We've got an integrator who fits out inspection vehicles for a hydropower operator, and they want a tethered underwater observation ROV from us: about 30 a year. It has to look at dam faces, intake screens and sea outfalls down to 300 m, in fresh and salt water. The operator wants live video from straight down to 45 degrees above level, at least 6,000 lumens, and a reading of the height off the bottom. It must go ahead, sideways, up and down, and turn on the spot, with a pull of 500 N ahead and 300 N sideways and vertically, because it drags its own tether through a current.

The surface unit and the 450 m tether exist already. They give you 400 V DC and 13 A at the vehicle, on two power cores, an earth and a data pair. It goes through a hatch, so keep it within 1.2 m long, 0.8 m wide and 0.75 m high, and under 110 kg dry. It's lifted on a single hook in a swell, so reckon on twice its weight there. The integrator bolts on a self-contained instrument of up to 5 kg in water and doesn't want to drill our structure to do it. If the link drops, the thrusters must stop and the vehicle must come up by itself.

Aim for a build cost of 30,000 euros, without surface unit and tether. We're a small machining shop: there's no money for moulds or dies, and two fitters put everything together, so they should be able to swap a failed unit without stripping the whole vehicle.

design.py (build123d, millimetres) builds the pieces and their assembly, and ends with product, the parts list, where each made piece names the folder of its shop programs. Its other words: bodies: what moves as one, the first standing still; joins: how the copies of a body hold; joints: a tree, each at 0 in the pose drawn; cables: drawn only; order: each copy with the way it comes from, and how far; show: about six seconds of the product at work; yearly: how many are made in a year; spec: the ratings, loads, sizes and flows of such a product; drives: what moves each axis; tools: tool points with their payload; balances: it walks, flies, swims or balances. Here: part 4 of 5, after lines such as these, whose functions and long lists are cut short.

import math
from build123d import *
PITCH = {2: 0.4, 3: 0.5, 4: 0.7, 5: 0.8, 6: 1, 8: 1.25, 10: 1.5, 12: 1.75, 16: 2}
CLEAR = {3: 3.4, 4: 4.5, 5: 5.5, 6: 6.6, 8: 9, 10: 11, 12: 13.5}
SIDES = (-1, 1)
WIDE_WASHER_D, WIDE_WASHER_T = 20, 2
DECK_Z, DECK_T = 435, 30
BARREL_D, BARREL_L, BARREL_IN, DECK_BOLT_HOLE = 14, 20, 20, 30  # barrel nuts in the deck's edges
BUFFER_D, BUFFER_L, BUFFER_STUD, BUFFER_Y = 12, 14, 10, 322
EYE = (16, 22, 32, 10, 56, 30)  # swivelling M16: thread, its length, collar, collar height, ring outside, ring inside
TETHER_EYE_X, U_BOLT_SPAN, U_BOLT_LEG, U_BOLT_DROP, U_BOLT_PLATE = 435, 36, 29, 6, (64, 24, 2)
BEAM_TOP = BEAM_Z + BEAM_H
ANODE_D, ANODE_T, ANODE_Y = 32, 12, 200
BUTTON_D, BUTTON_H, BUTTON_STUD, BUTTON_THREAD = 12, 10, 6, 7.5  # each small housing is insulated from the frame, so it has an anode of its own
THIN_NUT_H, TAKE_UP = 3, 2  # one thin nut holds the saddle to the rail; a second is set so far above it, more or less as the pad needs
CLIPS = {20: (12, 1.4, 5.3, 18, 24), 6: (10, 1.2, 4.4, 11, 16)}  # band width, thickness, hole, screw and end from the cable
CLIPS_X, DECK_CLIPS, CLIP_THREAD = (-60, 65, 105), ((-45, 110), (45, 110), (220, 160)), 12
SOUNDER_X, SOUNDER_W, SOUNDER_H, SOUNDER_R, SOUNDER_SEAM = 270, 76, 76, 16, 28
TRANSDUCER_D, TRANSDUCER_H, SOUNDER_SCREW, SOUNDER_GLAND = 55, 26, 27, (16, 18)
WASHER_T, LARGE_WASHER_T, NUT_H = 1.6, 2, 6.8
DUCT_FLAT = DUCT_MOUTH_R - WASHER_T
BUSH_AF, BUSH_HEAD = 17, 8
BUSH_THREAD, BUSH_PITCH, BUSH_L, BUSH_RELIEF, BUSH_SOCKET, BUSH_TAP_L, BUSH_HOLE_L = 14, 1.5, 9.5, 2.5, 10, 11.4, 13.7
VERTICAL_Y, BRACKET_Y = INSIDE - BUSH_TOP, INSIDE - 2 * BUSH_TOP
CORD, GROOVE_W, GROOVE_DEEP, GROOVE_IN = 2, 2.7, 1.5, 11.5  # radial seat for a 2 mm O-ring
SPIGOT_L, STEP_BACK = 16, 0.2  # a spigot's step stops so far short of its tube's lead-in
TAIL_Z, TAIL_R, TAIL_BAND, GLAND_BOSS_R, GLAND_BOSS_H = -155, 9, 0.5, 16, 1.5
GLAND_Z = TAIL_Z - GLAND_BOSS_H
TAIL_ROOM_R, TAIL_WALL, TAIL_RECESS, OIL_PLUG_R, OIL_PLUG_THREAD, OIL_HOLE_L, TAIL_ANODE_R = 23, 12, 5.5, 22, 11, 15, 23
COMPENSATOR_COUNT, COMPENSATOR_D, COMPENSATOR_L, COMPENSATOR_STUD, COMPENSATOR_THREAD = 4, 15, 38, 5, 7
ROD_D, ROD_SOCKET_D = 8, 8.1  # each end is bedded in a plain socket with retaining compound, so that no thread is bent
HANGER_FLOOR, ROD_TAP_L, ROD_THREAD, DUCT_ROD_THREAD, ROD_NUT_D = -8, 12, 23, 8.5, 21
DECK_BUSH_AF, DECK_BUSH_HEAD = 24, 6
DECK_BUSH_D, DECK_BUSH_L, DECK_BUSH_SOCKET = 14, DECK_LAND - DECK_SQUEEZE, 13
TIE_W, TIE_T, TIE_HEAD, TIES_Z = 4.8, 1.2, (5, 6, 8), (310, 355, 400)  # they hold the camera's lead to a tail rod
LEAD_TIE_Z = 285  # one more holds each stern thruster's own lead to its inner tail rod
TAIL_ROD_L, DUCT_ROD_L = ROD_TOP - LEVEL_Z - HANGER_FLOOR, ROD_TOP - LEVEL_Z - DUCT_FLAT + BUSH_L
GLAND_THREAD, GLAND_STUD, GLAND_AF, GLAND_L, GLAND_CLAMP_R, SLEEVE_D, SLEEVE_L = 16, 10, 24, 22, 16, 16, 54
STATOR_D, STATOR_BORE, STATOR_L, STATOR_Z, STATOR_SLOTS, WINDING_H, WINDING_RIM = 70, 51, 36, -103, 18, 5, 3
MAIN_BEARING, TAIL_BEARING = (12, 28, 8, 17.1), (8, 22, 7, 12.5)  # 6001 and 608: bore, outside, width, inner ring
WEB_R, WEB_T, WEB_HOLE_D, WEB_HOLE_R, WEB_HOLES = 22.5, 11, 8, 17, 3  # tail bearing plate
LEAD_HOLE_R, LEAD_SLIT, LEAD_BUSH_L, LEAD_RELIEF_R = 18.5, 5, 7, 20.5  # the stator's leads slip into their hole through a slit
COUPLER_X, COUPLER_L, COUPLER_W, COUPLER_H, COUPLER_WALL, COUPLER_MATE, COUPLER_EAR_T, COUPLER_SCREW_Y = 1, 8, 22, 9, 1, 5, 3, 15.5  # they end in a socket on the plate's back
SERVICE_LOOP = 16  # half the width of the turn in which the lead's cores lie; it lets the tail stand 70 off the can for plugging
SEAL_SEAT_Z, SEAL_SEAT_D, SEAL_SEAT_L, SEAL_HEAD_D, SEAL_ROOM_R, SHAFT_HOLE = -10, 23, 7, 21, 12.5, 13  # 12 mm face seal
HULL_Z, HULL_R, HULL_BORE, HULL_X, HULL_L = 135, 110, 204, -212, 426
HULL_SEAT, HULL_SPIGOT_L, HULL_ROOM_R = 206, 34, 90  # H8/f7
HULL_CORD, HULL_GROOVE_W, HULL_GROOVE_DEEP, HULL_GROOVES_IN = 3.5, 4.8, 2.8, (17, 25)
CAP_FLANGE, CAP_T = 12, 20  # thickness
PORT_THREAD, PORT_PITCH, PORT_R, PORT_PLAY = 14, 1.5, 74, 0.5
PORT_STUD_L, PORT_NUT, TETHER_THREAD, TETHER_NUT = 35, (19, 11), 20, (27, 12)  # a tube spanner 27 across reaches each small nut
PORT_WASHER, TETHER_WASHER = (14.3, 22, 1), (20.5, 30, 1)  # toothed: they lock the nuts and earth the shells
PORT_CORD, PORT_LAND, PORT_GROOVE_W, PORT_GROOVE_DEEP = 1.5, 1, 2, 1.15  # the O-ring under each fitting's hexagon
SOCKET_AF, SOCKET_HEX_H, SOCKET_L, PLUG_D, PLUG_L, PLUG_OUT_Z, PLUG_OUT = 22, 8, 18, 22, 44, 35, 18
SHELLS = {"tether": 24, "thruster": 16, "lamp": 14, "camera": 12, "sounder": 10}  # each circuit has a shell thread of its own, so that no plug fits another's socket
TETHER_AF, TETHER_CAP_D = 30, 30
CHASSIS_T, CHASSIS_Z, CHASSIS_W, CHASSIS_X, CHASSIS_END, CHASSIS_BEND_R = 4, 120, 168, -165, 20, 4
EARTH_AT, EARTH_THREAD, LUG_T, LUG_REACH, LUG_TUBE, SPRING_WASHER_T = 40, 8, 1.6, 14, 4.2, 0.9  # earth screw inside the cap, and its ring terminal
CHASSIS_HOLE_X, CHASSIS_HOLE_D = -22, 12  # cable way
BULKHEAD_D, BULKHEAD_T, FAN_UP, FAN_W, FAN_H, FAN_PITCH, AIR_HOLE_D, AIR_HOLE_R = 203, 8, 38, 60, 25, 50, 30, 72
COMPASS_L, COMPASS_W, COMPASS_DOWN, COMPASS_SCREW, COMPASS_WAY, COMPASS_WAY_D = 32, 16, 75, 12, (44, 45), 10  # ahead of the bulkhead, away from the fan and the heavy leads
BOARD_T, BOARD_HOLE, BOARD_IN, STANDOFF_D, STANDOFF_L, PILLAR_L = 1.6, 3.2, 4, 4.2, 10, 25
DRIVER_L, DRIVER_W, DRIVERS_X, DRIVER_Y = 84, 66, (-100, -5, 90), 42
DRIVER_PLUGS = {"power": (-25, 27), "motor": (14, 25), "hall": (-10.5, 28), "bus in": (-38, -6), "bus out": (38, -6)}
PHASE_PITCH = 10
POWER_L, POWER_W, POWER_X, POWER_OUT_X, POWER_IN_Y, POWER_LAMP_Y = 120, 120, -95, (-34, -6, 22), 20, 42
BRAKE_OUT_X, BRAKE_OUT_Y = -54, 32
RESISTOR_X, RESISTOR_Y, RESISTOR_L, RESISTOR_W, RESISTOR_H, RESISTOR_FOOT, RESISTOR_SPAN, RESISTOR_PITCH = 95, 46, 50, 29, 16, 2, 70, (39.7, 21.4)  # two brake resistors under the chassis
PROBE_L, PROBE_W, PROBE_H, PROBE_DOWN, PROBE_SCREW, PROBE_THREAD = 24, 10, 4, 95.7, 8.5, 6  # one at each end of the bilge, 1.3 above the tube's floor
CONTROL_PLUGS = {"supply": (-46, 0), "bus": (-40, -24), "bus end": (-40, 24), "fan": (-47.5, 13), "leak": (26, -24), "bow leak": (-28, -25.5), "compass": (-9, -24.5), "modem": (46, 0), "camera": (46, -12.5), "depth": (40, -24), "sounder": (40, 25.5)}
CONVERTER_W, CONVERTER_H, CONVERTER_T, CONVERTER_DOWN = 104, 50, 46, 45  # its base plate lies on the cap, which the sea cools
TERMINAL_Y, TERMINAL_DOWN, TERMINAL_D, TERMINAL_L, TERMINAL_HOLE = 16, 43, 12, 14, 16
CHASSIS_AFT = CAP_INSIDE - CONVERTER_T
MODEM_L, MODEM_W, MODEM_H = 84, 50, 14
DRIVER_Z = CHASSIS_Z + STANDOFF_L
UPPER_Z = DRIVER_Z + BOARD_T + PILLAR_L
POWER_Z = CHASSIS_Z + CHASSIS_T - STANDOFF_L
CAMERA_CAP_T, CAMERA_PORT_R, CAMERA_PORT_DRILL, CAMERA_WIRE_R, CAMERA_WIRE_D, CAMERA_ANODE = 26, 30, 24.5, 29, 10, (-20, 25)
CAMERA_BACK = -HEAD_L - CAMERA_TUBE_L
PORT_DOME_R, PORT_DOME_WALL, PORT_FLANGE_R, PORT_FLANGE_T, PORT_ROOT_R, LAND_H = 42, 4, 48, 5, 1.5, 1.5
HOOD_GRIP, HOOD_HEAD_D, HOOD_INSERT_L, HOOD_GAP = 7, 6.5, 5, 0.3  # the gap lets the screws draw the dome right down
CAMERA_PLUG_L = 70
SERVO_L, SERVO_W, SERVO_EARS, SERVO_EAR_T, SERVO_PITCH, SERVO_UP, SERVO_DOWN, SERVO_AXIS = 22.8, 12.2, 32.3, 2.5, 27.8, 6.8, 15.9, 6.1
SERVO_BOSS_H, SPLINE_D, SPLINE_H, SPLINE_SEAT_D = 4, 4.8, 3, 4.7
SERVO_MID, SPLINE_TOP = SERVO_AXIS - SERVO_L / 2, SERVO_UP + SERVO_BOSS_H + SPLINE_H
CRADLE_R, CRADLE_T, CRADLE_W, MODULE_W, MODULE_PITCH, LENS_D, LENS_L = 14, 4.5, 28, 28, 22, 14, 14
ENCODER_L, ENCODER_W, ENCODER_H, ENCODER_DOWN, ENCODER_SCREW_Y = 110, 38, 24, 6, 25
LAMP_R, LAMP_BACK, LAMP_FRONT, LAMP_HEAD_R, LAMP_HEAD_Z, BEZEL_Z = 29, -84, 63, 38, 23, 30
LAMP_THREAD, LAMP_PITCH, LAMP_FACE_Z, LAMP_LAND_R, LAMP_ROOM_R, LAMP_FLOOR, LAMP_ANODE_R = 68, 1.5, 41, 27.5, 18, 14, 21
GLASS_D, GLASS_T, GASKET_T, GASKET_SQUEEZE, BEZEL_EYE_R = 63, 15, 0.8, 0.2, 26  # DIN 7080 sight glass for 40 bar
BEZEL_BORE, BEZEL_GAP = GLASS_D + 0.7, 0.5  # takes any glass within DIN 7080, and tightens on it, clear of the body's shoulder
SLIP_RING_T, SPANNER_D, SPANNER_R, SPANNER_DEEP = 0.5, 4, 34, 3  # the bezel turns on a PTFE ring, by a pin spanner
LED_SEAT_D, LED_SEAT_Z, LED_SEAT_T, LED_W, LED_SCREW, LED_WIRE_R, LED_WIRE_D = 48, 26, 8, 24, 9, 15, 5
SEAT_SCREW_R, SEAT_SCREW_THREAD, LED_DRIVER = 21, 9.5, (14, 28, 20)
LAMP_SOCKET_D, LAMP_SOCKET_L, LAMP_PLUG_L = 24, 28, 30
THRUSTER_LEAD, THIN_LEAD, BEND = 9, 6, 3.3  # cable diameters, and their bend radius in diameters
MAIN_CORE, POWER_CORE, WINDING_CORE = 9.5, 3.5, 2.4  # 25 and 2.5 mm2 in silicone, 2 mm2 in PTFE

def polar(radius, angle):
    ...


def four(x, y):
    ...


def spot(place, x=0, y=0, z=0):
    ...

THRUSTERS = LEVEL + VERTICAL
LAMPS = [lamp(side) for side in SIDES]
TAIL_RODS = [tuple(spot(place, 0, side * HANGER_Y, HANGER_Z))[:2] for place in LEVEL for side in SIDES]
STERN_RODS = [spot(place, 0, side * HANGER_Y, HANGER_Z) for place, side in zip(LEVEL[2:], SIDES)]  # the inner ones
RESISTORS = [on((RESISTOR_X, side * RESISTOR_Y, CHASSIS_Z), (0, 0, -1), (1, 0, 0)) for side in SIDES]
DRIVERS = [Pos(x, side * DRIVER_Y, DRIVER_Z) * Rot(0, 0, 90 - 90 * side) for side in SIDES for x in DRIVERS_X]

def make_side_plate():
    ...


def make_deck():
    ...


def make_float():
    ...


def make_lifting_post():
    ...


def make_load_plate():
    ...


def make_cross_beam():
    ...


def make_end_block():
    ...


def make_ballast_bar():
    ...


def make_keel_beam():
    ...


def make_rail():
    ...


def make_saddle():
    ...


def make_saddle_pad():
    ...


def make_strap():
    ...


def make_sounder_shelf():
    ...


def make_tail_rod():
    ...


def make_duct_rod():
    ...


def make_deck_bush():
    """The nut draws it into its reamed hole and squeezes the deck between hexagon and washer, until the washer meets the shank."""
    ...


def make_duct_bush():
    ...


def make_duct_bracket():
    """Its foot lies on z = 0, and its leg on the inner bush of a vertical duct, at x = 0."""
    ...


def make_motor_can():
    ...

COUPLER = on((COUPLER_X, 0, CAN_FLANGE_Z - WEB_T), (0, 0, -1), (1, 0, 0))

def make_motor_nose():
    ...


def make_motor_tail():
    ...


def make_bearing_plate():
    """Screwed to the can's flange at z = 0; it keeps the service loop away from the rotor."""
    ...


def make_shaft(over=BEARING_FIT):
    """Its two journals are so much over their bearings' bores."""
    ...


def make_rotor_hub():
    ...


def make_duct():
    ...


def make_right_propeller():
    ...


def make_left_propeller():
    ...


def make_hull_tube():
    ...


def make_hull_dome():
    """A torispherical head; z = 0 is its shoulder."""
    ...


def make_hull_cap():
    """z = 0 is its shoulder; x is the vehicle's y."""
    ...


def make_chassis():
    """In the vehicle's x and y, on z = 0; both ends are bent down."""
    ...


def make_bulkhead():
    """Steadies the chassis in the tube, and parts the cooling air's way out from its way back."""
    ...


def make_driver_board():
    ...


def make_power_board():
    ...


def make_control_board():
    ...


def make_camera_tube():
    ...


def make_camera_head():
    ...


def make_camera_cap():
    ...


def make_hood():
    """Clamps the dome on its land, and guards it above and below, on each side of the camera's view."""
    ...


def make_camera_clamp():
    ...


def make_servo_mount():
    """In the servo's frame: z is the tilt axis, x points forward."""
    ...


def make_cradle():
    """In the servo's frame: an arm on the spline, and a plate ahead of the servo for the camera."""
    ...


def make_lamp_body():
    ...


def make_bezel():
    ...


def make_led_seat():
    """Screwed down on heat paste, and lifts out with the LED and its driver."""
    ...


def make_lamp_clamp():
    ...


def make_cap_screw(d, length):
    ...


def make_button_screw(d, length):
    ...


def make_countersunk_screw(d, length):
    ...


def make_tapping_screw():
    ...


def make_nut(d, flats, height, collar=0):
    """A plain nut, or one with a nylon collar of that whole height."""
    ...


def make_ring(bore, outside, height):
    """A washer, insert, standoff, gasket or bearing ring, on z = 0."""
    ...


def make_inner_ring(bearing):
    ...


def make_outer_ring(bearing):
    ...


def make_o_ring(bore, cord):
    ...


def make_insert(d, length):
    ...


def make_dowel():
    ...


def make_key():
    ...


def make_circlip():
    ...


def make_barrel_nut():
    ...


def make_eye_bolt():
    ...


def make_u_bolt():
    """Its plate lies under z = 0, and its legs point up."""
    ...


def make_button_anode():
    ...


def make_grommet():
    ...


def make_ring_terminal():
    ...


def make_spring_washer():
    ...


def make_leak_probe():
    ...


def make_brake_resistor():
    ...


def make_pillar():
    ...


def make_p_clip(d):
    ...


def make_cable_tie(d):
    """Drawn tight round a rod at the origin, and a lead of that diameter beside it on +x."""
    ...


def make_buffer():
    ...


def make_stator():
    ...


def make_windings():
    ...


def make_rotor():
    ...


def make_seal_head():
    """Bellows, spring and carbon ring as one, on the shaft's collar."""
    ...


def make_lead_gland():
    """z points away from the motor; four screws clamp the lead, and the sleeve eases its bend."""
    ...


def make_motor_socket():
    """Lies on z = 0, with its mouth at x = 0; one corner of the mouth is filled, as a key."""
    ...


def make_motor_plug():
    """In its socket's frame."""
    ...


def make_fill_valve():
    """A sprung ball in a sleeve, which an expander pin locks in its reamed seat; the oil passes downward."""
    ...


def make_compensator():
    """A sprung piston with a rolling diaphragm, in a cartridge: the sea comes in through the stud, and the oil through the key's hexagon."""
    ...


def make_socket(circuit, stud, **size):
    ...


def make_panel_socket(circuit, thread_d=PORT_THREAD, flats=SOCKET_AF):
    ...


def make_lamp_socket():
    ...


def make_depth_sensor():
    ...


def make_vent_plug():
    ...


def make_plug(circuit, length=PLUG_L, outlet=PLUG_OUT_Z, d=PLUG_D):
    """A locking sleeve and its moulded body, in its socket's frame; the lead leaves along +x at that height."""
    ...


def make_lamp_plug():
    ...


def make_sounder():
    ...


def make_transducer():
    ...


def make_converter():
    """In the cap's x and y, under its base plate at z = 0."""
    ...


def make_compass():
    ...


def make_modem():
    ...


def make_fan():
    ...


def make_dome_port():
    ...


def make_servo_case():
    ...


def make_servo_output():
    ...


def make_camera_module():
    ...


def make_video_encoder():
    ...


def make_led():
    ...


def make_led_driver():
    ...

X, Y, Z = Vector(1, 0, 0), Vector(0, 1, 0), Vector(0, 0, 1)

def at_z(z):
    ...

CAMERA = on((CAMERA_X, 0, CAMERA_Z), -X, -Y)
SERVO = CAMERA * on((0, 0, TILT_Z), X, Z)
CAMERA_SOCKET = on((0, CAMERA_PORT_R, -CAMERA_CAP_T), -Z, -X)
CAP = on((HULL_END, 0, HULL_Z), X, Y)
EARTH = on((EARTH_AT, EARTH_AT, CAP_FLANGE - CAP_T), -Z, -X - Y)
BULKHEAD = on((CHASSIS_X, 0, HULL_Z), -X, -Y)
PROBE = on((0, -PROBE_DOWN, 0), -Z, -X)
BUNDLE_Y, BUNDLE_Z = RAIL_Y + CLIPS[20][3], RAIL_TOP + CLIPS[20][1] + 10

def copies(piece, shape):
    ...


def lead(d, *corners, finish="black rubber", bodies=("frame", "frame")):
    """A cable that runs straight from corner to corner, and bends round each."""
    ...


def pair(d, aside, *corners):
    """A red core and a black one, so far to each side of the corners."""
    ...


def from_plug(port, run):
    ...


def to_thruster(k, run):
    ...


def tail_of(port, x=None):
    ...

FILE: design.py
def outside_leads():
    for k, s in enumerate(SIDES):
        lamp_y, lamp_z = s * (BUNDLE_Y - 5.8), BUNDLE_Z - 3.4
        rise_y, rise_z = s * (BUNDLE_Y + 3.6), BUNDLE_Z - 3.6
        bow_y, bow_z = s * (BUNDLE_Y - 1.4), BUNDLE_Z + 5
        plug_end = LAMP_BACK - LAMP_SOCKET_L - LAMP_PLUG_L
        yield lead(THIN_LEAD, *from_plug(("lamp", s), 26), (215, s * 128, 130), (150, lamp_y, lamp_z), (-185, lamp_y, lamp_z), (-190, s * 235, 120), *[spot(LAMPS[k], 0, 0, plug_end - run) for run in (45, 0)])
        yield lead(THRUSTER_LEAD, *from_plug(("vertical", s), 36), (205, s * 140, 170), (140, rise_y, rise_z), (0, rise_y, rise_z), (0, s * VERTICAL_Y, rise_z), *to_thruster(4 + k, 0)[1:])
        yield lead(THRUSTER_LEAD, *from_plug(("bow", s), 32), (185, s * 118, 205), (128, bow_y, bow_z), (-100, bow_y, bow_z), (-150, s * 305, 165), *to_thruster(k, 42))
        tied = [(STERN_RODS[k].X - (ROD_D + THRUSTER_LEAD) / 2, STERN_RODS[k].Y, LEAD_TIE_Z + up) for up in (52, -26)]
        yield lead(THRUSTER_LEAD, *from_plug(("stern", s), 28), (245, s * 120, 270), *tied, (122, s * 262, 215), *to_thruster(2 + k, 48))
    gland = Vector(SOUNDER_X + SOUNDER_GLAND[0], SOUNDER_W / 2 + 12, BEAM_TOP + SOUNDER_GLAND[1])
    yield lead(THIN_LEAD, *from_plug("sounder", 25), (gland.X + 10, 112, gland.Z - 3), gland + (0, 14, 0), gland)
    start, under = spot(CAMERA * at_z(CAMERA_BACK) * CAMERA_SOCKET, PLUG_OUT, 0, CAMERA_PLUG_L - 9), DECK_Z - CLIPS[6][1] - 3
    rod = Vector(TAIL_RODS[-1]) - Y * (ROD_D + THIN_LEAD) / 2
    (_, fore_y), (_, aft_y) = DECK_CLIPS[0], DECK_CLIPS[-1]
    tied = [(rod.X, rod.Y, TIES_Z[0] - 22), (rod.X, rod.Y, under - 8)]
    clipped = [(rod.X - 15, aft_y, under), (130, aft_y, under), (80, fore_y, under), (start.X, fore_y, under)]
    yield lead(THIN_LEAD, *from_plug("camera", 72), *tied, *clipped, start + (0, 40, 0), start)


PHASES = ("#c0281e plastic", "#d8c030 plastic", "#2850a0 plastic")


def inside_leads():
    """Grey leads have several cores in one jacket."""
    top, upper, under = DRIVER_Z + BOARD_T, UPPER_Z + BOARD_T, POWER_Z - BOARD_T - 3
    edge, power_aft = CHASSIS_W / 2 + 7, POWER_X + POWER_L / 2
    pad = lambda k, name, up=0: spot(DRIVERS[k], *DRIVER_PLUGS[name], BOARD_T + up)
    control = lambda name, up=0: Vector(DRIVERS_X[1] + CONTROL_PLUGS[name][0], CONTROL_PLUGS[name][1], upper + up)
    modem = lambda end, y: Vector(DRIVERS_X[2] + end * (MODEM_L / 2 - 9), y, UPPER_Z + 9)
    red, grey = PHASES[0], "grey plastic"
    for k, s in enumerate(SIDES):
        for j, name in enumerate(("stern", "bow", "vertical")):
            n, tail = 3 * k + j, tail_of((name, s))
            cores = [(POWER_CORE, colour, pad(n, "motor") + X * PHASE_PITCH * (i - 1), Vector(0, *polar(2.2, 90 + 120 * i))) for i, colour in enumerate(PHASES)]
            for d, colour, start, aside in [*cores, (2, grey, pad(n, "hall"), Vector(0, -3.6 * s, 2.6))]:
                end = tail + aside
                turn = Vector(start.X, start.Y, top + 34 + 2 * aside.Z if j < 2 else end.Z)
                slant = [(turn.X + 50, end.Y, end.Z)] if j < 2 else []
                yield lead(d, start, turn, *slant, end, finish=colour)
            out, inlet = Vector(POWER_X + POWER_OUT_X[j], s * (POWER_W / 2 - 8), under - 2), pad(n, "power", 30)
            yield from pair(POWER_CORE, (-1.8, 0, 1.8), out, (out.X, s * (edge + 2), out.Z), (out.X, s * (edge + 2), 130 + 4 * j), (inlet.X, s * (edge + 2), inlet.Z), inlet, pad(n, "power", 2))
        terminal = Vector(CHASSIS_AFT - TERMINAL_L, s * TERMINAL_Y, HULL_Z - TERMINAL_DOWN)
        stud = Vector(power_aft - 16, s * POWER_IN_Y, under - 3)
        yield lead(MAIN_CORE, terminal, terminal - X * 40, stud + X * 60, stud, finish=red if s > 0 else "black plastic")
        out = Vector(POWER_X + BRAKE_OUT_X, s * BRAKE_OUT_Y, under)
        for end, colour in zip(SIDES, (red, "black plastic")):
            pin, tag, low = out + Y * 3.6 * s * end, spot(RESISTORS[k], end * RESISTOR_SPAN / 2, 0, RESISTOR_H / 2), 74 - 2 * end
            rise = tag + X * 13 * end
            yield lead(POWER_CORE, pin, (pin.X, pin.Y, low), (rise.X, rise.Y, low), rise, tag, finish=colour)
        tail = tail_of(("lamp", s))
        yield lead(2.5, tail, tail_of(("lamp", s), 168), (155, s * edge, 135), (155, s * edge, 104), (130, s * 72, 98), (-8, s * 72, 98), (-20, s * POWER_LAMP_Y, under), (power_aft - 5, s * POWER_LAMP_Y, under), finish=grey)
    inlet = Vector(CHASSIS_AFT + 14, 0, HULL_Z - CONVERTER_DOWN + CONVERTER_H / 2)
    yield from pair(POWER_CORE, (0, 1.8, 0), tail_of("tether") - Z * 2, tail_of("tether", inlet.X) - Z * 2, inlet)
    barrel, earth = [spot(CAP * EARTH, LUG_REACH + out, 0, LUG_TUBE / 2) for out in (-5, 10)], tail_of("tether") + (0, 4.5, 3.5)
    yield lead(2.2, *barrel, barrel[1] - X * 24, earth - X * 11, earth, finish="#8ab82a plastic")
    yield lead(2, tail_of("tether") + (0, 0, 4), tail_of("tether", 170) + (0, 0, 4), modem(1, 0) + (20, 0, 0), modem(1, 0), finish=grey)
    yield lead(4, tail_of("camera"), tail_of("camera", 170), modem(1, 12) + (20, 0, 0), modem(1, 12), finish=grey)
    feed = tail_of("camera") - Y * 4
    yield lead(2.5, feed, feed - X * 21, control("camera", 22) + X * 40, control("camera", 22), control("camera"), finish=grey)
    compass = spot(BULKHEAD, COMPASS_L / 2, -COMPASS_DOWN, BULKHEAD_T + PILLAR_L + BOARD_T / 2)
    way = spot(BULKHEAD, *COMPASS_WAY, BULKHEAD_T + PILLAR_L + BOARD_T / 2)
    above = control("compass", way.Z - upper)
    yield lead(2, compass, (way.X, way.Y, compass.Z + 8), way, (above.X, way.Y, way.Z), above, control("compass"), finish=grey)
    yield lead(1.5, modem(-1, 0), control("modem", 9 - BOARD_T), control("modem"), finish=grey)
    yield lead(2, tail_of("depth"), tail_of("depth", 160), (135, -34, upper + 16), control("depth", 16) + (22, -10, 0), control("depth", 16), control("depth"), finish=grey)
    tail = tail_of("sounder")
    yield lead(3, tail, tail_of("sounder", 176), (172, edge + 3, 112), (172, edge, 145), (160, 70, 163), (130, 34, upper + 14), control("sounder", 14) + (22, 10, 0), control("sounder", 14), control("sounder"), finish=grey)
    aft, fore = (spot(frame * PROBE, 0, 3, PROBE_H) for frame in (CAP * at_z(-HULL_SPIGOT_L), BULKHEAD))
    from_aft = (aft, aft - X * 6, (170, -58, 59), (172, -edge - 4, 112), (172, -edge, 145), (160, -70, 163), (130, -40, upper + 8), control("leak", 8) + (22, -16, 0), control("leak", 8), control("leak"))
    from_fore = (fore, fore + X * 6, (fore.X + 4, -58, 59), (fore.X + 2, -edge - 4, 112), (fore.X + 2, -edge, 160), (fore.X + 20, -40, upper + 8), control("bow leak", 8) - (10, 14, 0), control("bow leak", 8), control("bow leak"))
    for corners in (from_aft, from_fore):
        yield lead(1.6, *corners, finish=grey)
    way = CHASSIS_HOLE_X
    yield lead(2.5, (power_aft - 5, 0, under), (way, 0, under), (way, 0, top + 12), control("supply", -14) - (22, 0, 0), control("supply", 16) - (22, 0, 0), control("supply", 16), control("supply"), finish=grey)
    fan = Vector(CHASSIS_X - BULKHEAD_T, 8, HULL_Z + FAN_UP)
    yield from pair(1.2, (0, 0.62, 0), fan, control("fan", 15) - X * 30, control("fan", 15), control("fan"))
    chain = [(0, "bus in"), (1, "bus out"), (1, "bus in"), (2, "bus out"), (2, "bus in"), (5, "bus out"), (5, "bus in"), (4, "bus out"), (4, "bus in"), (3, "bus out")]
    for plug, driver in (("bus", (0, "bus out")), ("bus end", (3, "bus in"))):
        yield lead(2, control(plug), control(plug, 15), pad(*driver, upper - top + 15), pad(*driver), finish=grey)
    for a, b in zip(chain[::2], chain[1::2]):
        round_pillars = [(pad(*a, 16) + pad(*b, 16)) / 2 + X * 16] if pad(*a).Y * pad(*b).Y < 0 else []
        yield lead(2, pad(*a), pad(*a, 16), *round_pillars, pad(*b, 16), pad(*b), finish=grey)


def unit_leads():
    start, level, low, half = STATOR_Z - WINDING_H - WINDING_CORE / 2, COUPLER.position.Z - COUPLER_H / 2, TAIL_Z + TAIL_WALL + 6, SERVICE_LOOP
    loop = [(-half - 0.5, 0, level), (-half, half, low + 3), (half, half, low), (half, -half, low), (0, -half, low), (0, 0, low)]
    for frame in THRUSTERS:
        # three phases and the Hall sensors' cable: from the windings to the socket, and from the plug round the service loop to the gland
        for (a, b), d, colour in zip(four(1, 1), (*[WINDING_CORE] * 3, 1.7), (*PHASES, "grey plastic")):
            aside = Vector(a, b, a * b) * WINDING_CORE / 2
            x, y, z = Vector(LEAD_HOLE_R - 0.3, 0, level) + aside
            yield lead(d, *[spot(frame, *corner) for corner in ((29, y * (2 + a), start), (x, y, start), (x, y, z), (COUPLER_X + COUPLER_L, y, z))], finish=colour)
            yield lead(d, spot(frame, COUPLER_X - COUPLER_L, y, z), *[spot(frame, *(aside + corner)) for corner in loop], spot(frame, aside.X, y, GLAND_Z + GLAND_STUD), finish=colour)
    for frame in LAMPS:
        top = LED_SEAT_Z + LED_SEAT_T
        for y, colour in ((-2, "#c0281e plastic"), (0, "grey plastic"), (2, "black plastic")):
            slack = ((0, LAMP_BACK + LAMP_FLOOR), (0, -60), (-12, -48), (-12, -16), (0, -16), (0, -46), (12, -46), (12, -13), (0, -8), (0, LED_SEAT_Z - LED_DRIVER[2] - 7))
            yield lead(1.5, *[spot(frame, x, y, z) for x, z in slack], finish=colour)
            if y:
                yield lead(1, *[spot(frame, x, 0.4 * y, z) for x, z in ((LED_DRIVER[0] / 2, LED_SEAT_Z - 10), (LED_WIRE_R, LED_SEAT_Z - 10), (LED_WIRE_R, top + 7), (LED_WIRE_R - 7, top + 7), (LED_WIRE_R - 7, top + 2))], finish=colour)
    inner, front = CAMERA_BACK + CAP_T - CAMERA_CAP_T, CAMERA_BACK + SPIGOT_L + ENCODER_L
    yield lead(4, *[spot(CAMERA, 0, y, z) for y, z in ((CAMERA_WIRE_R, inner), (CAMERA_WIRE_R, inner + 45), (ENCODER_H / 2 - ENCODER_DOWN, inner + 45))], finish="grey plastic")
    slack = ((-24, -10, front + 8), (-24, -10, front - 30), (-24, 2, front - 30), (-24, 2, front + 10), (-14, 2, front + 10), (-14, 2, front))
    for aside, colour in ((-1, "#6a4020 plastic"), (0, "#c0281e plastic"), (1, "#d88020 plastic")):
        corners = (spot(SERVO, -12, 0, -SERVO_DOWN), spot(SERVO, -12, 5, -SERVO_DOWN - 5), spot(SERVO, -22, 13, -SERVO_DOWN - 2), spot(CAMERA, -14, -10, front + 20), *[spot(CAMERA, *point) for point in slack])
        yield lead(1, *[corner + Vector(0.7, 0, 0.8) * aside for corner in corners], finish=colour)
    yield lead(1, spot(SERVO, CRADLE_R + CRADLE_T + 1.5, 0, -MODULE_W / 2), spot(SERVO, CRADLE_R + CRADLE_T + 1.5, 0, -25), spot(SERVO, -4, -12, -25), spot(SERVO, -26, -14, -14), *[spot(CAMERA, -x, y, z) for x, y, z in ((-14, -10, front + 20), *slack)], finish="grey plastic", bodies=("cradle", "frame"))


if __name__ == "__main__":
    assembly = Compound(children=[
        *copies("Side plate", make_side_plate()),  # Side plate
        *copies("Deck", make_deck()),  # Deck
        *copies("Float", make_float()),  # Float
        *copies("Lifting post", make_lifting_post()),  # Lifting post
        *copies("Load plate", make_load_plate()),  # Load plate
        *copies("Cross beam", make_cross_beam()),  # Cross beam
        *copies("End block", make_end_block()),  # End block
        *copies("Ballast bar", make_ballast_bar()),  # Ballast bar
        *copies("Keel beam", make_keel_beam()),  # Keel beam
        *copies("Rail", make_rail()),  # Rail
        *copies("Saddle", make_saddle()),  # Saddle
        *copies("Saddle pad", make_saddle_pad()),  # Saddle pad
        *copies("Strap", make_strap()),  # Strap
        *copies("Sounder shelf", make_sounder_shelf()),  # Sounder shelf
        *copies("Tail rod", make_tail_rod()),  # Tail rod
        *copies("Duct rod", make_duct_rod()),  # Duct rod
        *copies("Deck bush", make_deck_bush()),  # Deck bush
        *copies("Duct bush", make_duct_bush()),  # Duct bush
        *copies("Duct bracket", make_duct_bracket()),  # Duct bracket
        *copies("Motor can", make_motor_can()),  # Motor can
        *copies("Motor nose", make_motor_nose()),  # Motor nose
        *copies("Motor tail", make_motor_tail()),  # Motor tail
        *copies("Bearing plate", make_bearing_plate()),  # Bearing plate
        *copies("Shaft", make_shaft()),  # Shaft
        *copies("Rotor hub", make_rotor_hub()),  # Rotor hub
        *copies("Duct", make_duct()),  # Duct
        *copies("Right propeller", make_right_propeller()),  # Right propeller
        *copies("Left propeller", make_left_propeller()),  # Left propeller
        *copies("Hull tube", make_hull_tube()),  # Hull tube
        *copies("Hull dome", make_hull_dome()),  # Hull dome
        *copies("Hull cap", make_hull_cap()),  # Hull cap
        *copies("Chassis", make_chassis()),  # Chassis
        *copies("Bulkhead", make_bulkhead()),  # Bulkhead
        *copies("Driver board", make_driver_board()),  # Driver board
        *copies("Power board", make_power_board()),  # Power board
        *copies("Control board", make_control_board()),  # Control board
        *copies("Camera tube", make_camera_tube()),  # Camera tube
        *copies("Camera head", make_camera_head()),  # Camera head
        *copies("Camera cap", make_camera_cap()),  # Camera cap
        *copies("Hood", make_hood()),  # Hood
        *copies("Camera clamp", make_camera_clamp()),  # Camera clamp
        *copies("Servo mount", make_servo_mount()),  # Servo mount
        *copies("Cradle", make_cradle()),  # Cradle
        *copies("Lamp body", make_lamp_body()),  # Lamp body
        *copies("Bezel", make_bezel()),  # Bezel
        *copies("LED seat", make_led_seat()),  # LED seat
        *copies("Lamp clamp", make_lamp_clamp()),  # Lamp clamp
        *copies("Stator", make_stator()),  # Stator
        *copies("Windings", make_windings()),  # Windings
        *copies("Rotor", make_rotor()),  # Rotor
        *copies("Seal head", make_seal_head()),  # Seal head
        *copies("Lead gland", make_lead_gland()),  # Lead gland
        *copies("Compensator", make_compensator()),  # Compensator
        *copies("Fill valve", make_fill_valve()),  # Fill valve
        *copies("Motor socket", make_motor_socket()),  # Motor socket
        *copies("Motor plug", make_motor_plug()),  # Motor plug
        *copies("Key", make_key()),  # Key
        *copies("Circlip", make_circlip()),  # Circlip
        *copies("Barrel nut", make_barrel_nut()),  # Barrel nut
        *copies("Grommet", make_grommet()),  # Grommet
        *copies("Earth terminal", make_ring_terminal()),  # Earth terminal
        *copies("Spring washer", make_spring_washer()),  # Spring washer
        *copies("Leak probe", make_leak_probe()),  # Leak probe
        *copies("Brake resistor", make_brake_resistor()),  # Brake resistor
        *copies("Motor lead bush", make_ring(WEB_HOLE_D - 1.2, WEB_HOLE_D + 0.1, LEAD_BUSH_L)),  # Motor lead bush
        *copies("Lamp lead bush", make_ring(LED_WIRE_D - 1.2, LED_WIRE_D + 0.1, LED_SEAT_T)),  # Lamp lead bush
        *copies("Pillar", make_pillar()),  # Pillar
        *copies("Buffer", make_buffer()),  # Buffer
        *copies("Socket", make_panel_socket("thruster")),  # Socket
        *copies("Lamp outlet", make_panel_socket("lamp")),  # Lamp outlet
        *copies("Camera outlet", make_panel_socket("camera")),  # Camera outlet
        *copies("Sounder outlet", make_panel_socket("sounder")),  # Sounder outlet
        *copies("Tether socket", make_panel_socket("tether", TETHER_THREAD, TETHER_AF)),  # Tether socket
        *copies("Camera socket", make_socket("camera", CAP_T)),  # Camera socket
        *copies("Socket washer", make_ring(*PORT_WASHER)),  # Socket washer
        *copies("Tether socket washer", make_ring(*TETHER_WASHER)),  # Tether socket washer
        *copies("Socket nut", make_nut(PORT_THREAD, *PORT_NUT)),  # Socket nut
        *copies("Tether socket nut", make_nut(TETHER_THREAD, *TETHER_NUT)),  # Tether socket nut
        *copies("Lamp socket", make_lamp_socket()),  # Lamp socket
        *copies("Lamp plug", make_lamp_plug()),  # Lamp plug
        *copies("Depth sensor", make_depth_sensor()),  # Depth sensor
        *copies("Vent plug", make_vent_plug()),  # Vent plug
        *copies("Sounder", make_sounder()),  # Sounder
        *copies("Transducer", make_transducer()),  # Transducer
        *copies("Fan", make_fan()),  # Fan
        *copies("Dome port", make_dome_port()),  # Dome port
        *copies("Servo case", make_servo_case()),  # Servo case
        *copies("Servo output", make_servo_output()),  # Servo output
        *copies("Camera module", make_camera_module()),  # Camera module
        *copies("Video encoder", make_video_encoder()),  # Video encoder
        *copies("LED", make_led()),  # LED
        *copies("LED driver", make_led_driver()),  # LED driver
        *copies("Tapping screw", make_tapping_screw()),  # Tapping screw
        *copies("Bus converter", make_converter()),  # Bus converter
        *copies("Tether modem", make_modem()),  # Tether modem
        *copies("Compass", make_compass()),  # Compass
        *copies("Angle plug", make_plug("thruster")),  # Angle plug
        *copies("Lamp angle plug", make_plug("lamp")),  # Lamp angle plug
        *copies("Camera angle plug", make_plug("camera")),  # Camera angle plug
        *copies("Sounder plug", make_plug("sounder")),  # Sounder plug
        *copies("Camera plug", make_plug("camera", CAMERA_PLUG_L, CAMERA_PLUG_L - 9)),  # Camera plug
        *copies("Tether cap", make_plug("tether", outlet=None, d=TETHER_CAP_D)),  # Tether cap
        *copies("Seal seat", make_ring(14, SEAL_SEAT_D, SEAL_SEAT_L)),  # Seal seat
        *copies("Lamp glass", make_ring(0, GLASS_D, GLASS_T)),  # Lamp glass
        *copies("Glass gasket", make_ring(54, GLASS_D, GASKET_T + GASKET_SQUEEZE)),  # Glass gasket
        *copies("Slip ring", make_ring(54, GLASS_D, SLIP_RING_T)),  # Slip ring
        *copies("Anode", make_ring(CLEAR[6], ANODE_D, ANODE_T)),  # Anode
        *copies("Button anode", make_button_anode()),  # Button anode
        *copies("Lifting eye", make_eye_bolt()),  # Lifting eye
        *copies("Tether eye", make_u_bolt()),  # Tether eye
        *copies("Large P-clip", make_p_clip(20)),  # Large P-clip
        *copies("Small P-clip", make_p_clip(6)),  # Small P-clip
        *copies("Cable tie", make_cable_tie(THIN_LEAD)),  # Cable tie
        *copies("Long cable tie", make_cable_tie(THRUSTER_LEAD)),  # Long cable tie
        *copies("Main bearing inner ring", make_inner_ring(MAIN_BEARING)),  # Main bearing inner ring
        *copies("Main bearing outer ring", make_outer_ring(MAIN_BEARING)),  # Main bearing outer ring
        *copies("Tail bearing inner ring", make_inner_ring(TAIL_BEARING)),  # Tail bearing inner ring
        *copies("Tail bearing outer ring", make_outer_ring(TAIL_BEARING)),  # Tail bearing outer ring
        *copies("Can O-ring", make_o_ring(66, CORD)),  # Can O-ring
        *copies("Nose O-ring", make_o_ring(67, CORD)),  # Nose O-ring

        *copies("Camera O-ring", make_o_ring(72, CORD)),  # Camera O-ring
        *copies("Dome O-ring", make_o_ring(2 * PORT_DOME_R, CORD)),  # Dome O-ring
        *copies("Lamp O-ring", make_o_ring(55, CORD)),  # Lamp O-ring
        *copies("Hull O-ring", make_o_ring(200, HULL_CORD)),  # Hull O-ring
        *copies("Port O-ring", make_o_ring(PORT_THREAD + 2 * PORT_LAND, PORT_CORD)),  # Port O-ring
        *copies("Tether O-ring", make_o_ring(TETHER_THREAD + 2 * PORT_LAND, PORT_CORD)),  # Tether O-ring
        *copies("Oil plug seal", make_ring(6.7, 11, 1)),  # Oil plug seal
        *copies("Hood insert", make_insert(3, HOOD_INSERT_L)),  # Hood insert
        *copies("Standoff", make_ring(3, STANDOFF_D, STANDOFF_L)),  # Standoff
        *copies("Drive pin", make_dowel()),  # Drive pin
        *copies("Washer M6", make_ring(6.4, 12, WASHER_T)),  # Washer M6
        *copies("Washer M8", make_ring(8.4, 16, WASHER_T)),  # Washer M8
        *copies("Wide washer", make_ring(8.4, WIDE_WASHER_D, WIDE_WASHER_T)),  # Wide washer
        *copies("Float washer", make_ring(8.4, 24, LARGE_WASHER_T)),  # Float washer
        *copies("Thin nut M6", make_nut(6, 10, THIN_NUT_H)),  # Thin nut M6
        *copies("Lock nut M6", make_nut(6, 10, 5.2, collar=7)),  # Lock nut M6
        *copies("Lock nut M8", make_nut(8, 13, NUT_H, collar=9.2)),  # Lock nut M8
        *copies("Rotor nut", make_nut(10, 16, 5, collar=7)),  # Rotor nut
        *copies("Button screw M3x8", make_button_screw(3, 8)),  # Button screw M3x8
        *copies("Button screw M6x12", make_button_screw(6, 12)),  # Button screw M6x12
        *copies("Oil plug", make_button_screw(6, 10)),  # Oil plug
        *copies("Can screw", make_countersunk_screw(4, 10)),  # Can screw
        *copies("Hull screw", make_countersunk_screw(5, 12)),  # Hull screw
        *copies("Duct screw", make_countersunk_screw(4, 20)),  # Duct screw
        *copies("Hood screw", make_cap_screw(3, 12)),  # Hood screw
        *copies("Fan screw", make_cap_screw(4, 35)),  # Fan screw
        *copies("Pinch screw", make_cap_screw(5, 20)),  # Pinch screw
        *copies("Spline screw", make_cap_screw(2, 5)),  # Spline screw
        *copies("Float bolt", make_cap_screw(8, 160)),  # Float bolt
        *copies("Post screw", make_cap_screw(8, 70)),  # Post screw
        *copies("Saddle bolt", make_cap_screw(6, 65)),  # Saddle bolt
        *copies("Hanger screw", make_cap_screw(5, 16)),  # Hanger screw
        *copies("Screw M3x6", make_cap_screw(3, 6)),  # Screw M3x6
        *copies("Screw M3x8", make_cap_screw(3, 8)),  # Screw M3x8
        *copies("Screw M3x16", make_cap_screw(3, 16)),  # Screw M3x16
        *copies("Screw M4x8", make_cap_screw(4, 8)),  # Screw M4x8
        *copies("Screw M4x12", make_cap_screw(4, 12)),  # Screw M4x12
        *copies("Screw M5x8", make_cap_screw(5, 8)),  # Screw M5x8
        *copies("Screw M5x12", make_cap_screw(5, 12)),  # Screw M5x12
        *copies("Screw M5x60", make_cap_screw(5, 60)),  # Screw M5x60
        *copies("Screw M6x16", make_cap_screw(6, 16)),  # Screw M6x16
        *copies("Screw M6x20", make_cap_screw(6, 20)),  # Screw M6x20
        *copies("Screw M6x40", make_cap_screw(6, 40)),  # Screw M6x40
        *copies("Screw M6x45", make_cap_screw(6, 45)),  # Screw M6x45
        *copies("Screw M8x20", make_cap_screw(8, 20)),  # Screw M8x20
        *copies("Screw M8x30", make_cap_screw(8, 30)),  # Screw M8x30
        *copies("Screw M8x35", make_cap_screw(8, 35)),  # Screw M8x35
        *copies("Screw M8x45", make_cap_screw(8, 45)),  # Screw M8x45
    ])


def made(finish, material, **more):
    return {"material": material, "finish": finish, **more}


def bought(name, finish="stainless steel", material="stainless steel 316", **more):
    return {"bought": name, "finish": finish, "material": material, **more}


def thread(male, d, pitch, start, end):
    return {"male": male, "d": d, "pitch": pitch, "from": list(start), "to": list(end)}


def male(d, pitch, z0, z1):
    return thread(True, d, pitch, (0, 0, z0), (0, 0, z1))


def female(d, pitch, z0, z1):
    return thread(False, d, pitch, (0, 0, z0), (0, 0, z1))


ALLOY, SHEET, STAINLESS, ACETAL = "aluminium 6061-T6", "aluminium 5052-H32", "stainless steel 316", "acetal (POM)"
GRAPHITE, SEA_BLACK, BLACK, BRONZE = "#38383a anodised", "#1a2526 anodised", "#1c1c1c powder paint", "#c39a94 bronze"
BLACK_STEEL = "blackened steel"
MOTOR = "frameless torque motor 70 x 36, bore 40, 2.5 N m, 48 V, 3000 rpm, Hall sensors"
SERVO_NAME = "hobby servo micro 13 g, metal gears, 0.18 N m"
SOUNDER_NAME = "echo sounder 200 kHz, 300 m, 12 V 3 W"
PORT_STUD = male(PORT_THREAD, PORT_PITCH, 0, -CAP_T)
CIRCUITS = {
    "tether": "600 V, 2 power contacts of 20 A, earth and 2 for data",
    "thruster": "60 V, 3 power contacts of 30 A and 5 for signals",
    "lamp": "60 V 5 A, 3 contacts",
    "camera": "Ethernet and 12 V 2 A, 8 contacts",
    "sounder": "12 V 2 A, 4 contacts",
}


def bulkhead_socket(circuit, grams, stud=male(PORT_THREAD, 1, 0, -PORT_STUD_L), keyed="a flat and "):
    name = f"keyed subsea bulkhead socket, stud M{stud['d']} x {stud['pitch']} with {keyed}O-ring groove, shell M{SHELLS[circuit]} x 1, {CIRCUITS[circuit]}"
    return bought(name, grams=grams, threads=[stud, male(SHELLS[circuit], 1, SOCKET_HEX_H, SOCKET_L)])


def angle_plug(circuit, grams, finish="#7d8482 rubber", more=""):
    name = f"keyed subsea angle plug, locking sleeve M{SHELLS[circuit]} x 1, {CIRCUITS[circuit]}{more}"
    return bought(name, finish, "rubber CR", grams=grams, threads=[female(SHELLS[circuit], 1, SOCKET_HEX_H, SOCKET_L)])


MADE = {
    "Side plate": made("#e2e4e2 plastic", "PP"),
    "Deck": made("#222526 plastic", "HDPE"),
    "Float": made("#dce6e4 paint", "foam"),  # rigid polyurethane subsea foam of 300 kg/m3, which takes paint and weighs 11.6 kg
    "Lifting post": made("stainless steel", STAINLESS),
    "Load plate": made("stainless steel", STAINLESS),
    "Cross beam": made("aluminium", SHEET),
    "End block": made("aluminium", ALLOY),
    "Ballast bar": made("stainless steel", STAINLESS),
    "Keel beam": made(SEA_BLACK, ALLOY),
    "Rail": made("aluminium", ALLOY),
    "Saddle": made("#16242a anodised", ALLOY),
    "Saddle pad": made("black rubber", "rubber EPDM"),
    "Strap": made("#101212 powder paint", STAINLESS),
    "Sounder shelf": made("aluminium", ALLOY),
    "Tail rod": made(BLACK, STAINLESS, threads=[male(ROD_D, PITCH[ROD_D], TAIL_ROD_L - ROD_THREAD, TAIL_ROD_L)]),
    "Duct rod": made(BLACK, STAINLESS, threads=[male(ROD_D, PITCH[ROD_D], 0, DUCT_ROD_THREAD), male(ROD_D, PITCH[ROD_D], DUCT_ROD_L - ROD_THREAD, DUCT_ROD_L)]),  # bright bar; full thrust bends its plain shank to 145 MPa
    "Deck bush": made("stainless steel", STAINLESS, threads=[female(ROD_D, PITCH[ROD_D], DECK_BUSH_HEAD - DECK_BUSH_SOCKET, -DECK_BUSH_L)]),
    "Duct bush": made(BRONZE, "phosphor bronze", threads=[female(ROD_D, PITCH[ROD_D], BUSH_HEAD - BUSH_SOCKET, -BUSH_L), male(BUSH_THREAD, BUSH_PITCH, -BUSH_RELIEF, -BUSH_L)]),
    "Duct bracket": made("stainless steel", STAINLESS),
    "Motor can": made(GRAPHITE, ALLOY),
    "Motor nose": made(GRAPHITE, ALLOY),
    "Motor tail": made(GRAPHITE, ALLOY),
    "Bearing plate": made("aluminium", ALLOY),
    "Shaft": made("stainless steel", STAINLESS),
    "Rotor hub": made("aluminium", ALLOY),
    "Duct": made("#333335 plastic", ACETAL, threads=[thread(False, BUSH_THREAD, BUSH_PITCH, (side * DUCT_FLAT, 0, 0), (side * (DUCT_FLAT - BUSH_TAP_L), 0, 0)) for side in SIDES]),
    "Right propeller": made("#6e595c plastic", "PA12"),
    "Left propeller": made("#6e595c plastic", "PA12"),
    "Hull tube": made(SEA_BLACK, ALLOY),
    "Hull dome": made(SEA_BLACK, ALLOY),
    "Hull cap": made(SEA_BLACK, ALLOY),
    "Chassis": made("aluminium", SHEET),
    "Bulkhead": made("white plastic", ACETAL),
    "Driver board": made("green", "FR4"),
    "Power board": made("green", "FR4"),
    "Control board": made("green", "FR4"),
    "Camera tube": made("#2a2a2b anodised", ALLOY),
    "Camera head": made("#2a2a2b anodised", ALLOY),
    "Camera cap": made("#2a2a2b anodised", ALLOY),
    "Hood": made("#262627 plastic", "PA12"),
    "Camera clamp": made(GRAPHITE, ALLOY),
    "Servo mount": made("black plastic", "PA12"),
    "Cradle": made("black plastic", "PA12"),
    "Lamp body": made("#707070 anodised", ALLOY, threads=[male(LAMP_THREAD, LAMP_PITCH, BEZEL_Z + 3, LAMP_FACE_Z)]),
    "Bezel": made("#606060 anodised", ALLOY, threads=[female(LAMP_THREAD, LAMP_PITCH, BEZEL_Z + BEZEL_GAP, LAMP_FACE_Z + 1)]),
    "LED seat": made("aluminium", ALLOY),
    "Lamp clamp": made("#707070 anodised", ALLOY),
}

BOUGHT = {
    **{f"Screw {size}": bought(f"ISO4762 {size}") for size in ("M3x6", "M3x8", "M3x16", "M4x8", "M4x12", "M5x8", "M5x12", "M5x60", "M6x16", "M6x20", "M6x40", "M6x45", "M8x20", "M8x30", "M8x35", "M8x45")},
    "Button screw M3x8": bought("ISO7380 M3x8"),
    "Button screw M6x12": bought("ISO7380 M6x12"),
    "Can screw": bought("ISO10642 M4x10", BLACK_STEEL),
    "Hull screw": bought("ISO10642 M5x12", BLACK_STEEL),
    "Duct screw": bought("ISO10642 M4x20"),
    "Hood screw": bought("ISO4762 M3x12", BLACK_STEEL),
    "Fan screw": bought("ISO4762 M4x35"),
    "Pinch screw": bought("ISO4762 M5x20", BLACK_STEEL),
    "Spline screw": bought("ISO4762 M2x5"),
    "Tapping screw": bought("TAPPING 2.2x9.5"),
    "Float bolt": bought("ISO4762 M8x160"),
    "Post screw": bought("ISO4762 M8x70"),
    "Saddle bolt": bought("ISO4762 M6x65"),
    "Hanger screw": bought("ISO4762 M5x16", BLACK_STEEL),
    "Oil plug": bought("ISO7380 M6x10", BLACK_STEEL),
    "Thin nut M6": bought("ISO4035 M6"),
    "Socket nut": bought("bulkhead nut M14x1, hexagon 19, 11 high, stainless A4", grams=15, threads=[female(PORT_THREAD, 1, 0, PORT_NUT[1])]),
    "Tether socket nut": bought("bulkhead nut M20x1.5, hexagon 27, 12 high, stainless A4", grams=32, threads=[female(TETHER_THREAD, PORT_PITCH, 0, TETHER_NUT[1])]),
    "Socket washer": bought("internal-tooth lock washer 14.3 x 22 x 1, stainless A4", grams=1.5),
    "Tether socket washer": bought("internal-tooth lock washer 20.5 x 30 x 1, stainless A4", grams=2.6),
    "Lock nut M6": bought("ISO7040 M6"),
    "Lock nut M8": bought("ISO7040 M8"),
    "Rotor nut": bought("low nylon-insert lock nut M10 x 1, 16 x 7, stainless A4", grams=7, threads=[female(10, 1, 0, 7)]),
    "Washer M6": bought("ISO7089 M6"),
    "Washer M8": bought("ISO7089 M8"),
    "Wide washer": bought("washer 8.4 x 20 x 2, stainless A4", grams=4.1),
    "Float washer": bought("large washer ISO7093 M8, 24 x 2, stainless A4", grams=6.3),
    "Barrel nut": bought("cross dowel barrel nut M8, 14 x 20, slotted, stainless A4", grams=19.7, threads=[thread(False, 8, 1.25, (-BARREL_D / 2, 0, -BARREL_L / 2), (BARREL_D / 2, 0, -BARREL_L / 2))]),
    "Hood insert": bought("INSERT M3x5"),
    "Standoff": bought("STANDOFF M3x10"),
    "Pillar": bought("male-female hexagon standoff M3 x 25 + 6, 5.5 across flats, brass", "brass", "brass", grams=5.5, threads=[male(3, 0.5, -0.75, -6), female(3, 0.5, PILLAR_L, PILLAR_L - 6)]),
    "Drive pin": bought("ISO2338 4x24"),
    "Key": bought("parallel key DIN6885 A 3 x 3 x 16, stainless A4", grams=1.1),
    "Circlip": bought("bore circlip DIN 472 28 x 1.2, groove 29.4 x 1.3", "blackened spring steel", "spring steel", grams=1.8),
    "Main bearing inner ring": {"bought": "BEARING 6001"},
    "Main bearing outer ring": {"bought": "BEARING 6001"},
    "Tail bearing inner ring": {"bought": "BEARING 608"},
    "Tail bearing outer ring": {"bought": "BEARING 608"},
    "Can O-ring": bought("ORING 66x2", "black rubber", "rubber NBR"),
    "Nose O-ring": bought("ORING 67x2", "black rubber", "rubber NBR"),
    "Camera O-ring": bought("ORING 72x2", "black rubber", "rubber NBR"),
    "Dome O-ring": bought("ORING 84x2", "black rubber", "rubber NBR"),
    "Lamp O-ring": bought("ORING 55x2", "black rubber", "rubber FKM"),
    "Hull O-ring": bought("ORING 200x3.5", "black rubber", "rubber NBR"),
    "Port O-ring": bought("ORING 16x1.5", "black rubber", "rubber NBR"),
    "Tether O-ring": bought("ORING 22x1.5", "black rubber", "rubber NBR"),
    "Oil plug seal": bought("bonded seal M6, 6.7 x 11 x 1, nitrile, stainless", grams=0.35),
    "Glass gasket": bought("flat gasket 54 x 63 x 1, FKM", "black rubber", "rubber FKM", grams=1.3),
    "Slip ring": bought("flat PTFE washer 54 x 63 x 0.5", "white plastic", "PTFE", grams=0.9),
    "Seal head": bought("mechanical face seal 12 mm, sprung bellows head with carbon ring", "black rubber", "rubber NBR", grams=14),
    "Seal seat": bought("silicon carbide counter ring 14 x 23 x 7 in a rubber cup", "black rubber", "rubber NBR", grams=6),
    "Stator": bought(MOTOR, "steel", "laminated silicon steel", grams=430),
    "Windings": bought(MOTOR, "copper", "copper, potted", grams=70),
    "Rotor": bought(MOTOR, "nickel", "steel ring with neodymium magnets", grams=205),
    "Lead gland": bought("subsea cable gland M16 x 1.5 with O-ring, screwed clamp and bend relief", "#262626 rubber", STAINLESS, grams=70, threads=[male(GLAND_THREAD, 1.5, 0, -GLAND_STUD)]),
    "Compensator": bought("spring-loaded oil compensator cartridge 15 x 38, bore 13, stroke 19, 2.5 mL, 0.3 to 0.8 bar, hollow M5 stud with face seal", grams=20, threads=[male(5, PITCH[5], 0, -COMPENSATOR_STUD)]),
    "Fill valve": bought("press-in ball check valve insert 4.56 x 6.5 for a 4.5 H7 hole, opens at 0.4 bar", grams=0.6),
    "Motor socket": bought(f"keyed flange socket, {CIRCUITS['thruster']}, oil-proof", "black plastic", "PBT-GF30", grams=5),
    "Motor plug": bought(f"keyed latching crimp plug, {CIRCUITS['thruster']}, oil-proof", "black plastic", "PBT-GF30", grams=5),
    "Lifting eye": bought("swivelling eye bolt M16, 500 kg in every direction, stainless A4", grams=205, threads=[male(16, PITCH[16], 0, -EYE[1])]),
    "Tether eye": bought("marine U-bolt M8 with welded plate, 36 centres, 500 kg, stainless A4", grams=68, threads=[thread(True, 8, PITCH[8], (side * U_BOLT_SPAN / 2, 0, U_BOLT_LEG), (side * U_BOLT_SPAN / 2, 0, 10)) for side in SIDES]),
    "Buffer": bought("parabolic rubber buffer 12 x 14, M4 stud", "black rubber", "rubber EPDM", grams=3, threads=[male(4, 0.7, 0, -BUFFER_STUD)]),
    "Grommet": bought("push-in rubber cable grommet, bore 8, for a 12 mm hole in 4 mm sheet", "black rubber", "rubber EPDM", grams=0.9),
    "Motor lead bush": bought("nitrile cable sleeve 6.8 x 8.1 x 7", "black rubber", "rubber NBR", grams=0.2),
    "Lamp lead bush": bought("silicone cable sleeve 3.8 x 5.1 x 8", "white plastic", "silicone", grams=0.1),
    "Earth terminal": bought("bare ring terminal 2.5 mm2, M4", "tin", "copper, tinned", grams=1.2),
    "Spring washer": bought("spring lock washer M4, DIN 127 B, 4.1 x 7.6 x 0.9, stainless A2", grams=0.19),
    "Leak probe": bought("sponge leak probe 24 x 10, two contacts, two holes", "#2850a0 plastic", "FR4", grams=1),
    "Brake resistor": bought("aluminium-housed wirewound brake resistor 1 ohm, 50 W, 70 x 29 x 16", "#c8a040 anodised", "aluminium", grams=32),
    "Anode": bought("zinc disc anode 32 x 12, hole 6.6", "zinc", "zinc", grams=65),
    "Button anode": bought("zinc pencil anode 12 x 10, slotted, M4 stud", "zinc", "zinc", grams=8.3, threads=[male(4, PITCH[4], 0, -BUTTON_STUD)]),
    "Large P-clip": bought("nylon P-clip 20 mm, 12 wide, M5, black", "black plastic", "pa6", grams=1.9),
    "Small P-clip": bought("nylon P-clip 6 mm, 10 wide, M4, black", "black plastic", "pa6", grams=0.65),
    "Cable tie": bought("nylon cable tie 4.8 x 120, black, weatherproof, cut flush", "black plastic", "pa6", grams=0.6, flexible=True),
    "Long cable tie": bought("nylon cable tie 4.8 x 160, black, weatherproof, cut flush", "black plastic", "pa6", grams=0.7, flexible=True),
    "Socket": bulkhead_socket("thruster", 65),
    "Lamp outlet": bulkhead_socket("lamp", 63),
    "Camera outlet": bulkhead_socket("camera", 61),
    "Sounder outlet": bulkhead_socket("sounder", 59),
    "Tether socket": bulkhead_socket("tether", 135, male(TETHER_THREAD, PORT_PITCH, 0, -PORT_STUD_L)),
    "Camera socket": bulkhead_socket("camera", 48, PORT_STUD, keyed=""),
    "Angle plug": angle_plug("thruster", 40),
    "Lamp angle plug": angle_plug("lamp", 36),
    "Camera angle plug": angle_plug("camera", 36),
    "Sounder plug": angle_plug("sounder", 36),
    "Camera plug": angle_plug("camera", 50, "#12272c rubber", ", outlet set in steps of 45 degrees"),
    "Tether cap": bought("pressure cap M24 x 1 for a subsea socket", "#9aa09e plastic", ACETAL, grams=32, threads=[female(SHELLS["tether"], 1, SOCKET_HEX_H, SOCKET_L)]),
    "Lamp socket": bought(f"keyed subsea bulkhead socket M14 x 1.5 with O-ring groove, bronze, {CIRCUITS['lamp']}", BRONZE, "phosphor bronze", grams=85, threads=[male(PORT_THREAD, PORT_PITCH, 0, -LAMP_FLOOR), male(SHELLS["lamp"], 1, LAMP_SOCKET_L, LAMP_SOCKET_L + 8)]),
    "Lamp plug": bought(f"keyed subsea plug, {CIRCUITS['lamp']}", "#c8603a rubber", "rubber CR", grams=18, threads=[female(SHELLS["lamp"], 1, 0, 8)]),
    "Depth sensor": bought("depth sensor 40 bar, I2C, 3.3 V, M14 x 1.5 with O-ring groove", grams=60, threads=[PORT_STUD]),
    "Vent plug": bought("vacuum test port with plug, M14 x 1.5 with O-ring groove", BRONZE, "phosphor bronze", grams=55, threads=[PORT_STUD]),
    "Sounder": bought(SOUNDER_NAME, "#2a5578 paint", ALLOY, grams=620, threads=[thread(False, 5, 0.8, (x, y, 0), (x, y, 12)) for x, y in four(SOUNDER_SCREW, SOUNDER_SCREW)]),
    "Transducer": bought(SOUNDER_NAME, "#15161e plastic", "TPU", grams=130),
    "Bus converter": bought("isolated regulated bus converter 400 V to 48 V, 5000 W, 97 %, cooled through its base plate, with input fuse", "aluminium", "aluminium", grams=720),
    "Compass": bought("three-axis magnetometer compass module 32 x 16, I2C, 3.3 V", "#2850a0 plastic", "FR4", grams=4),
    "Tether modem": bought("tether modem with Ethernet switch, 12 V 4 W", "#2850a0 plastic", "FR4", grams=60),
    "Fan": bought("fan 60 x 60 x 25, 12 V 2 W", "black plastic", "PBT-GF30", grams=55),
    "Dome port": bought("optical acrylic dome port 84 x 4, skirt 12, flange 96", "clear", "acrylic", grams=78),
    "Servo case": bought(SERVO_NAME, "black plastic", "pa6, glass-filled", grams=12.7),
    "Servo output": bought(SERVO_NAME, "brass", "brass", grams=0.7, threads=[female(2, 0.4, SPLINE_TOP, SPLINE_TOP - SPLINE_H - 1)]),
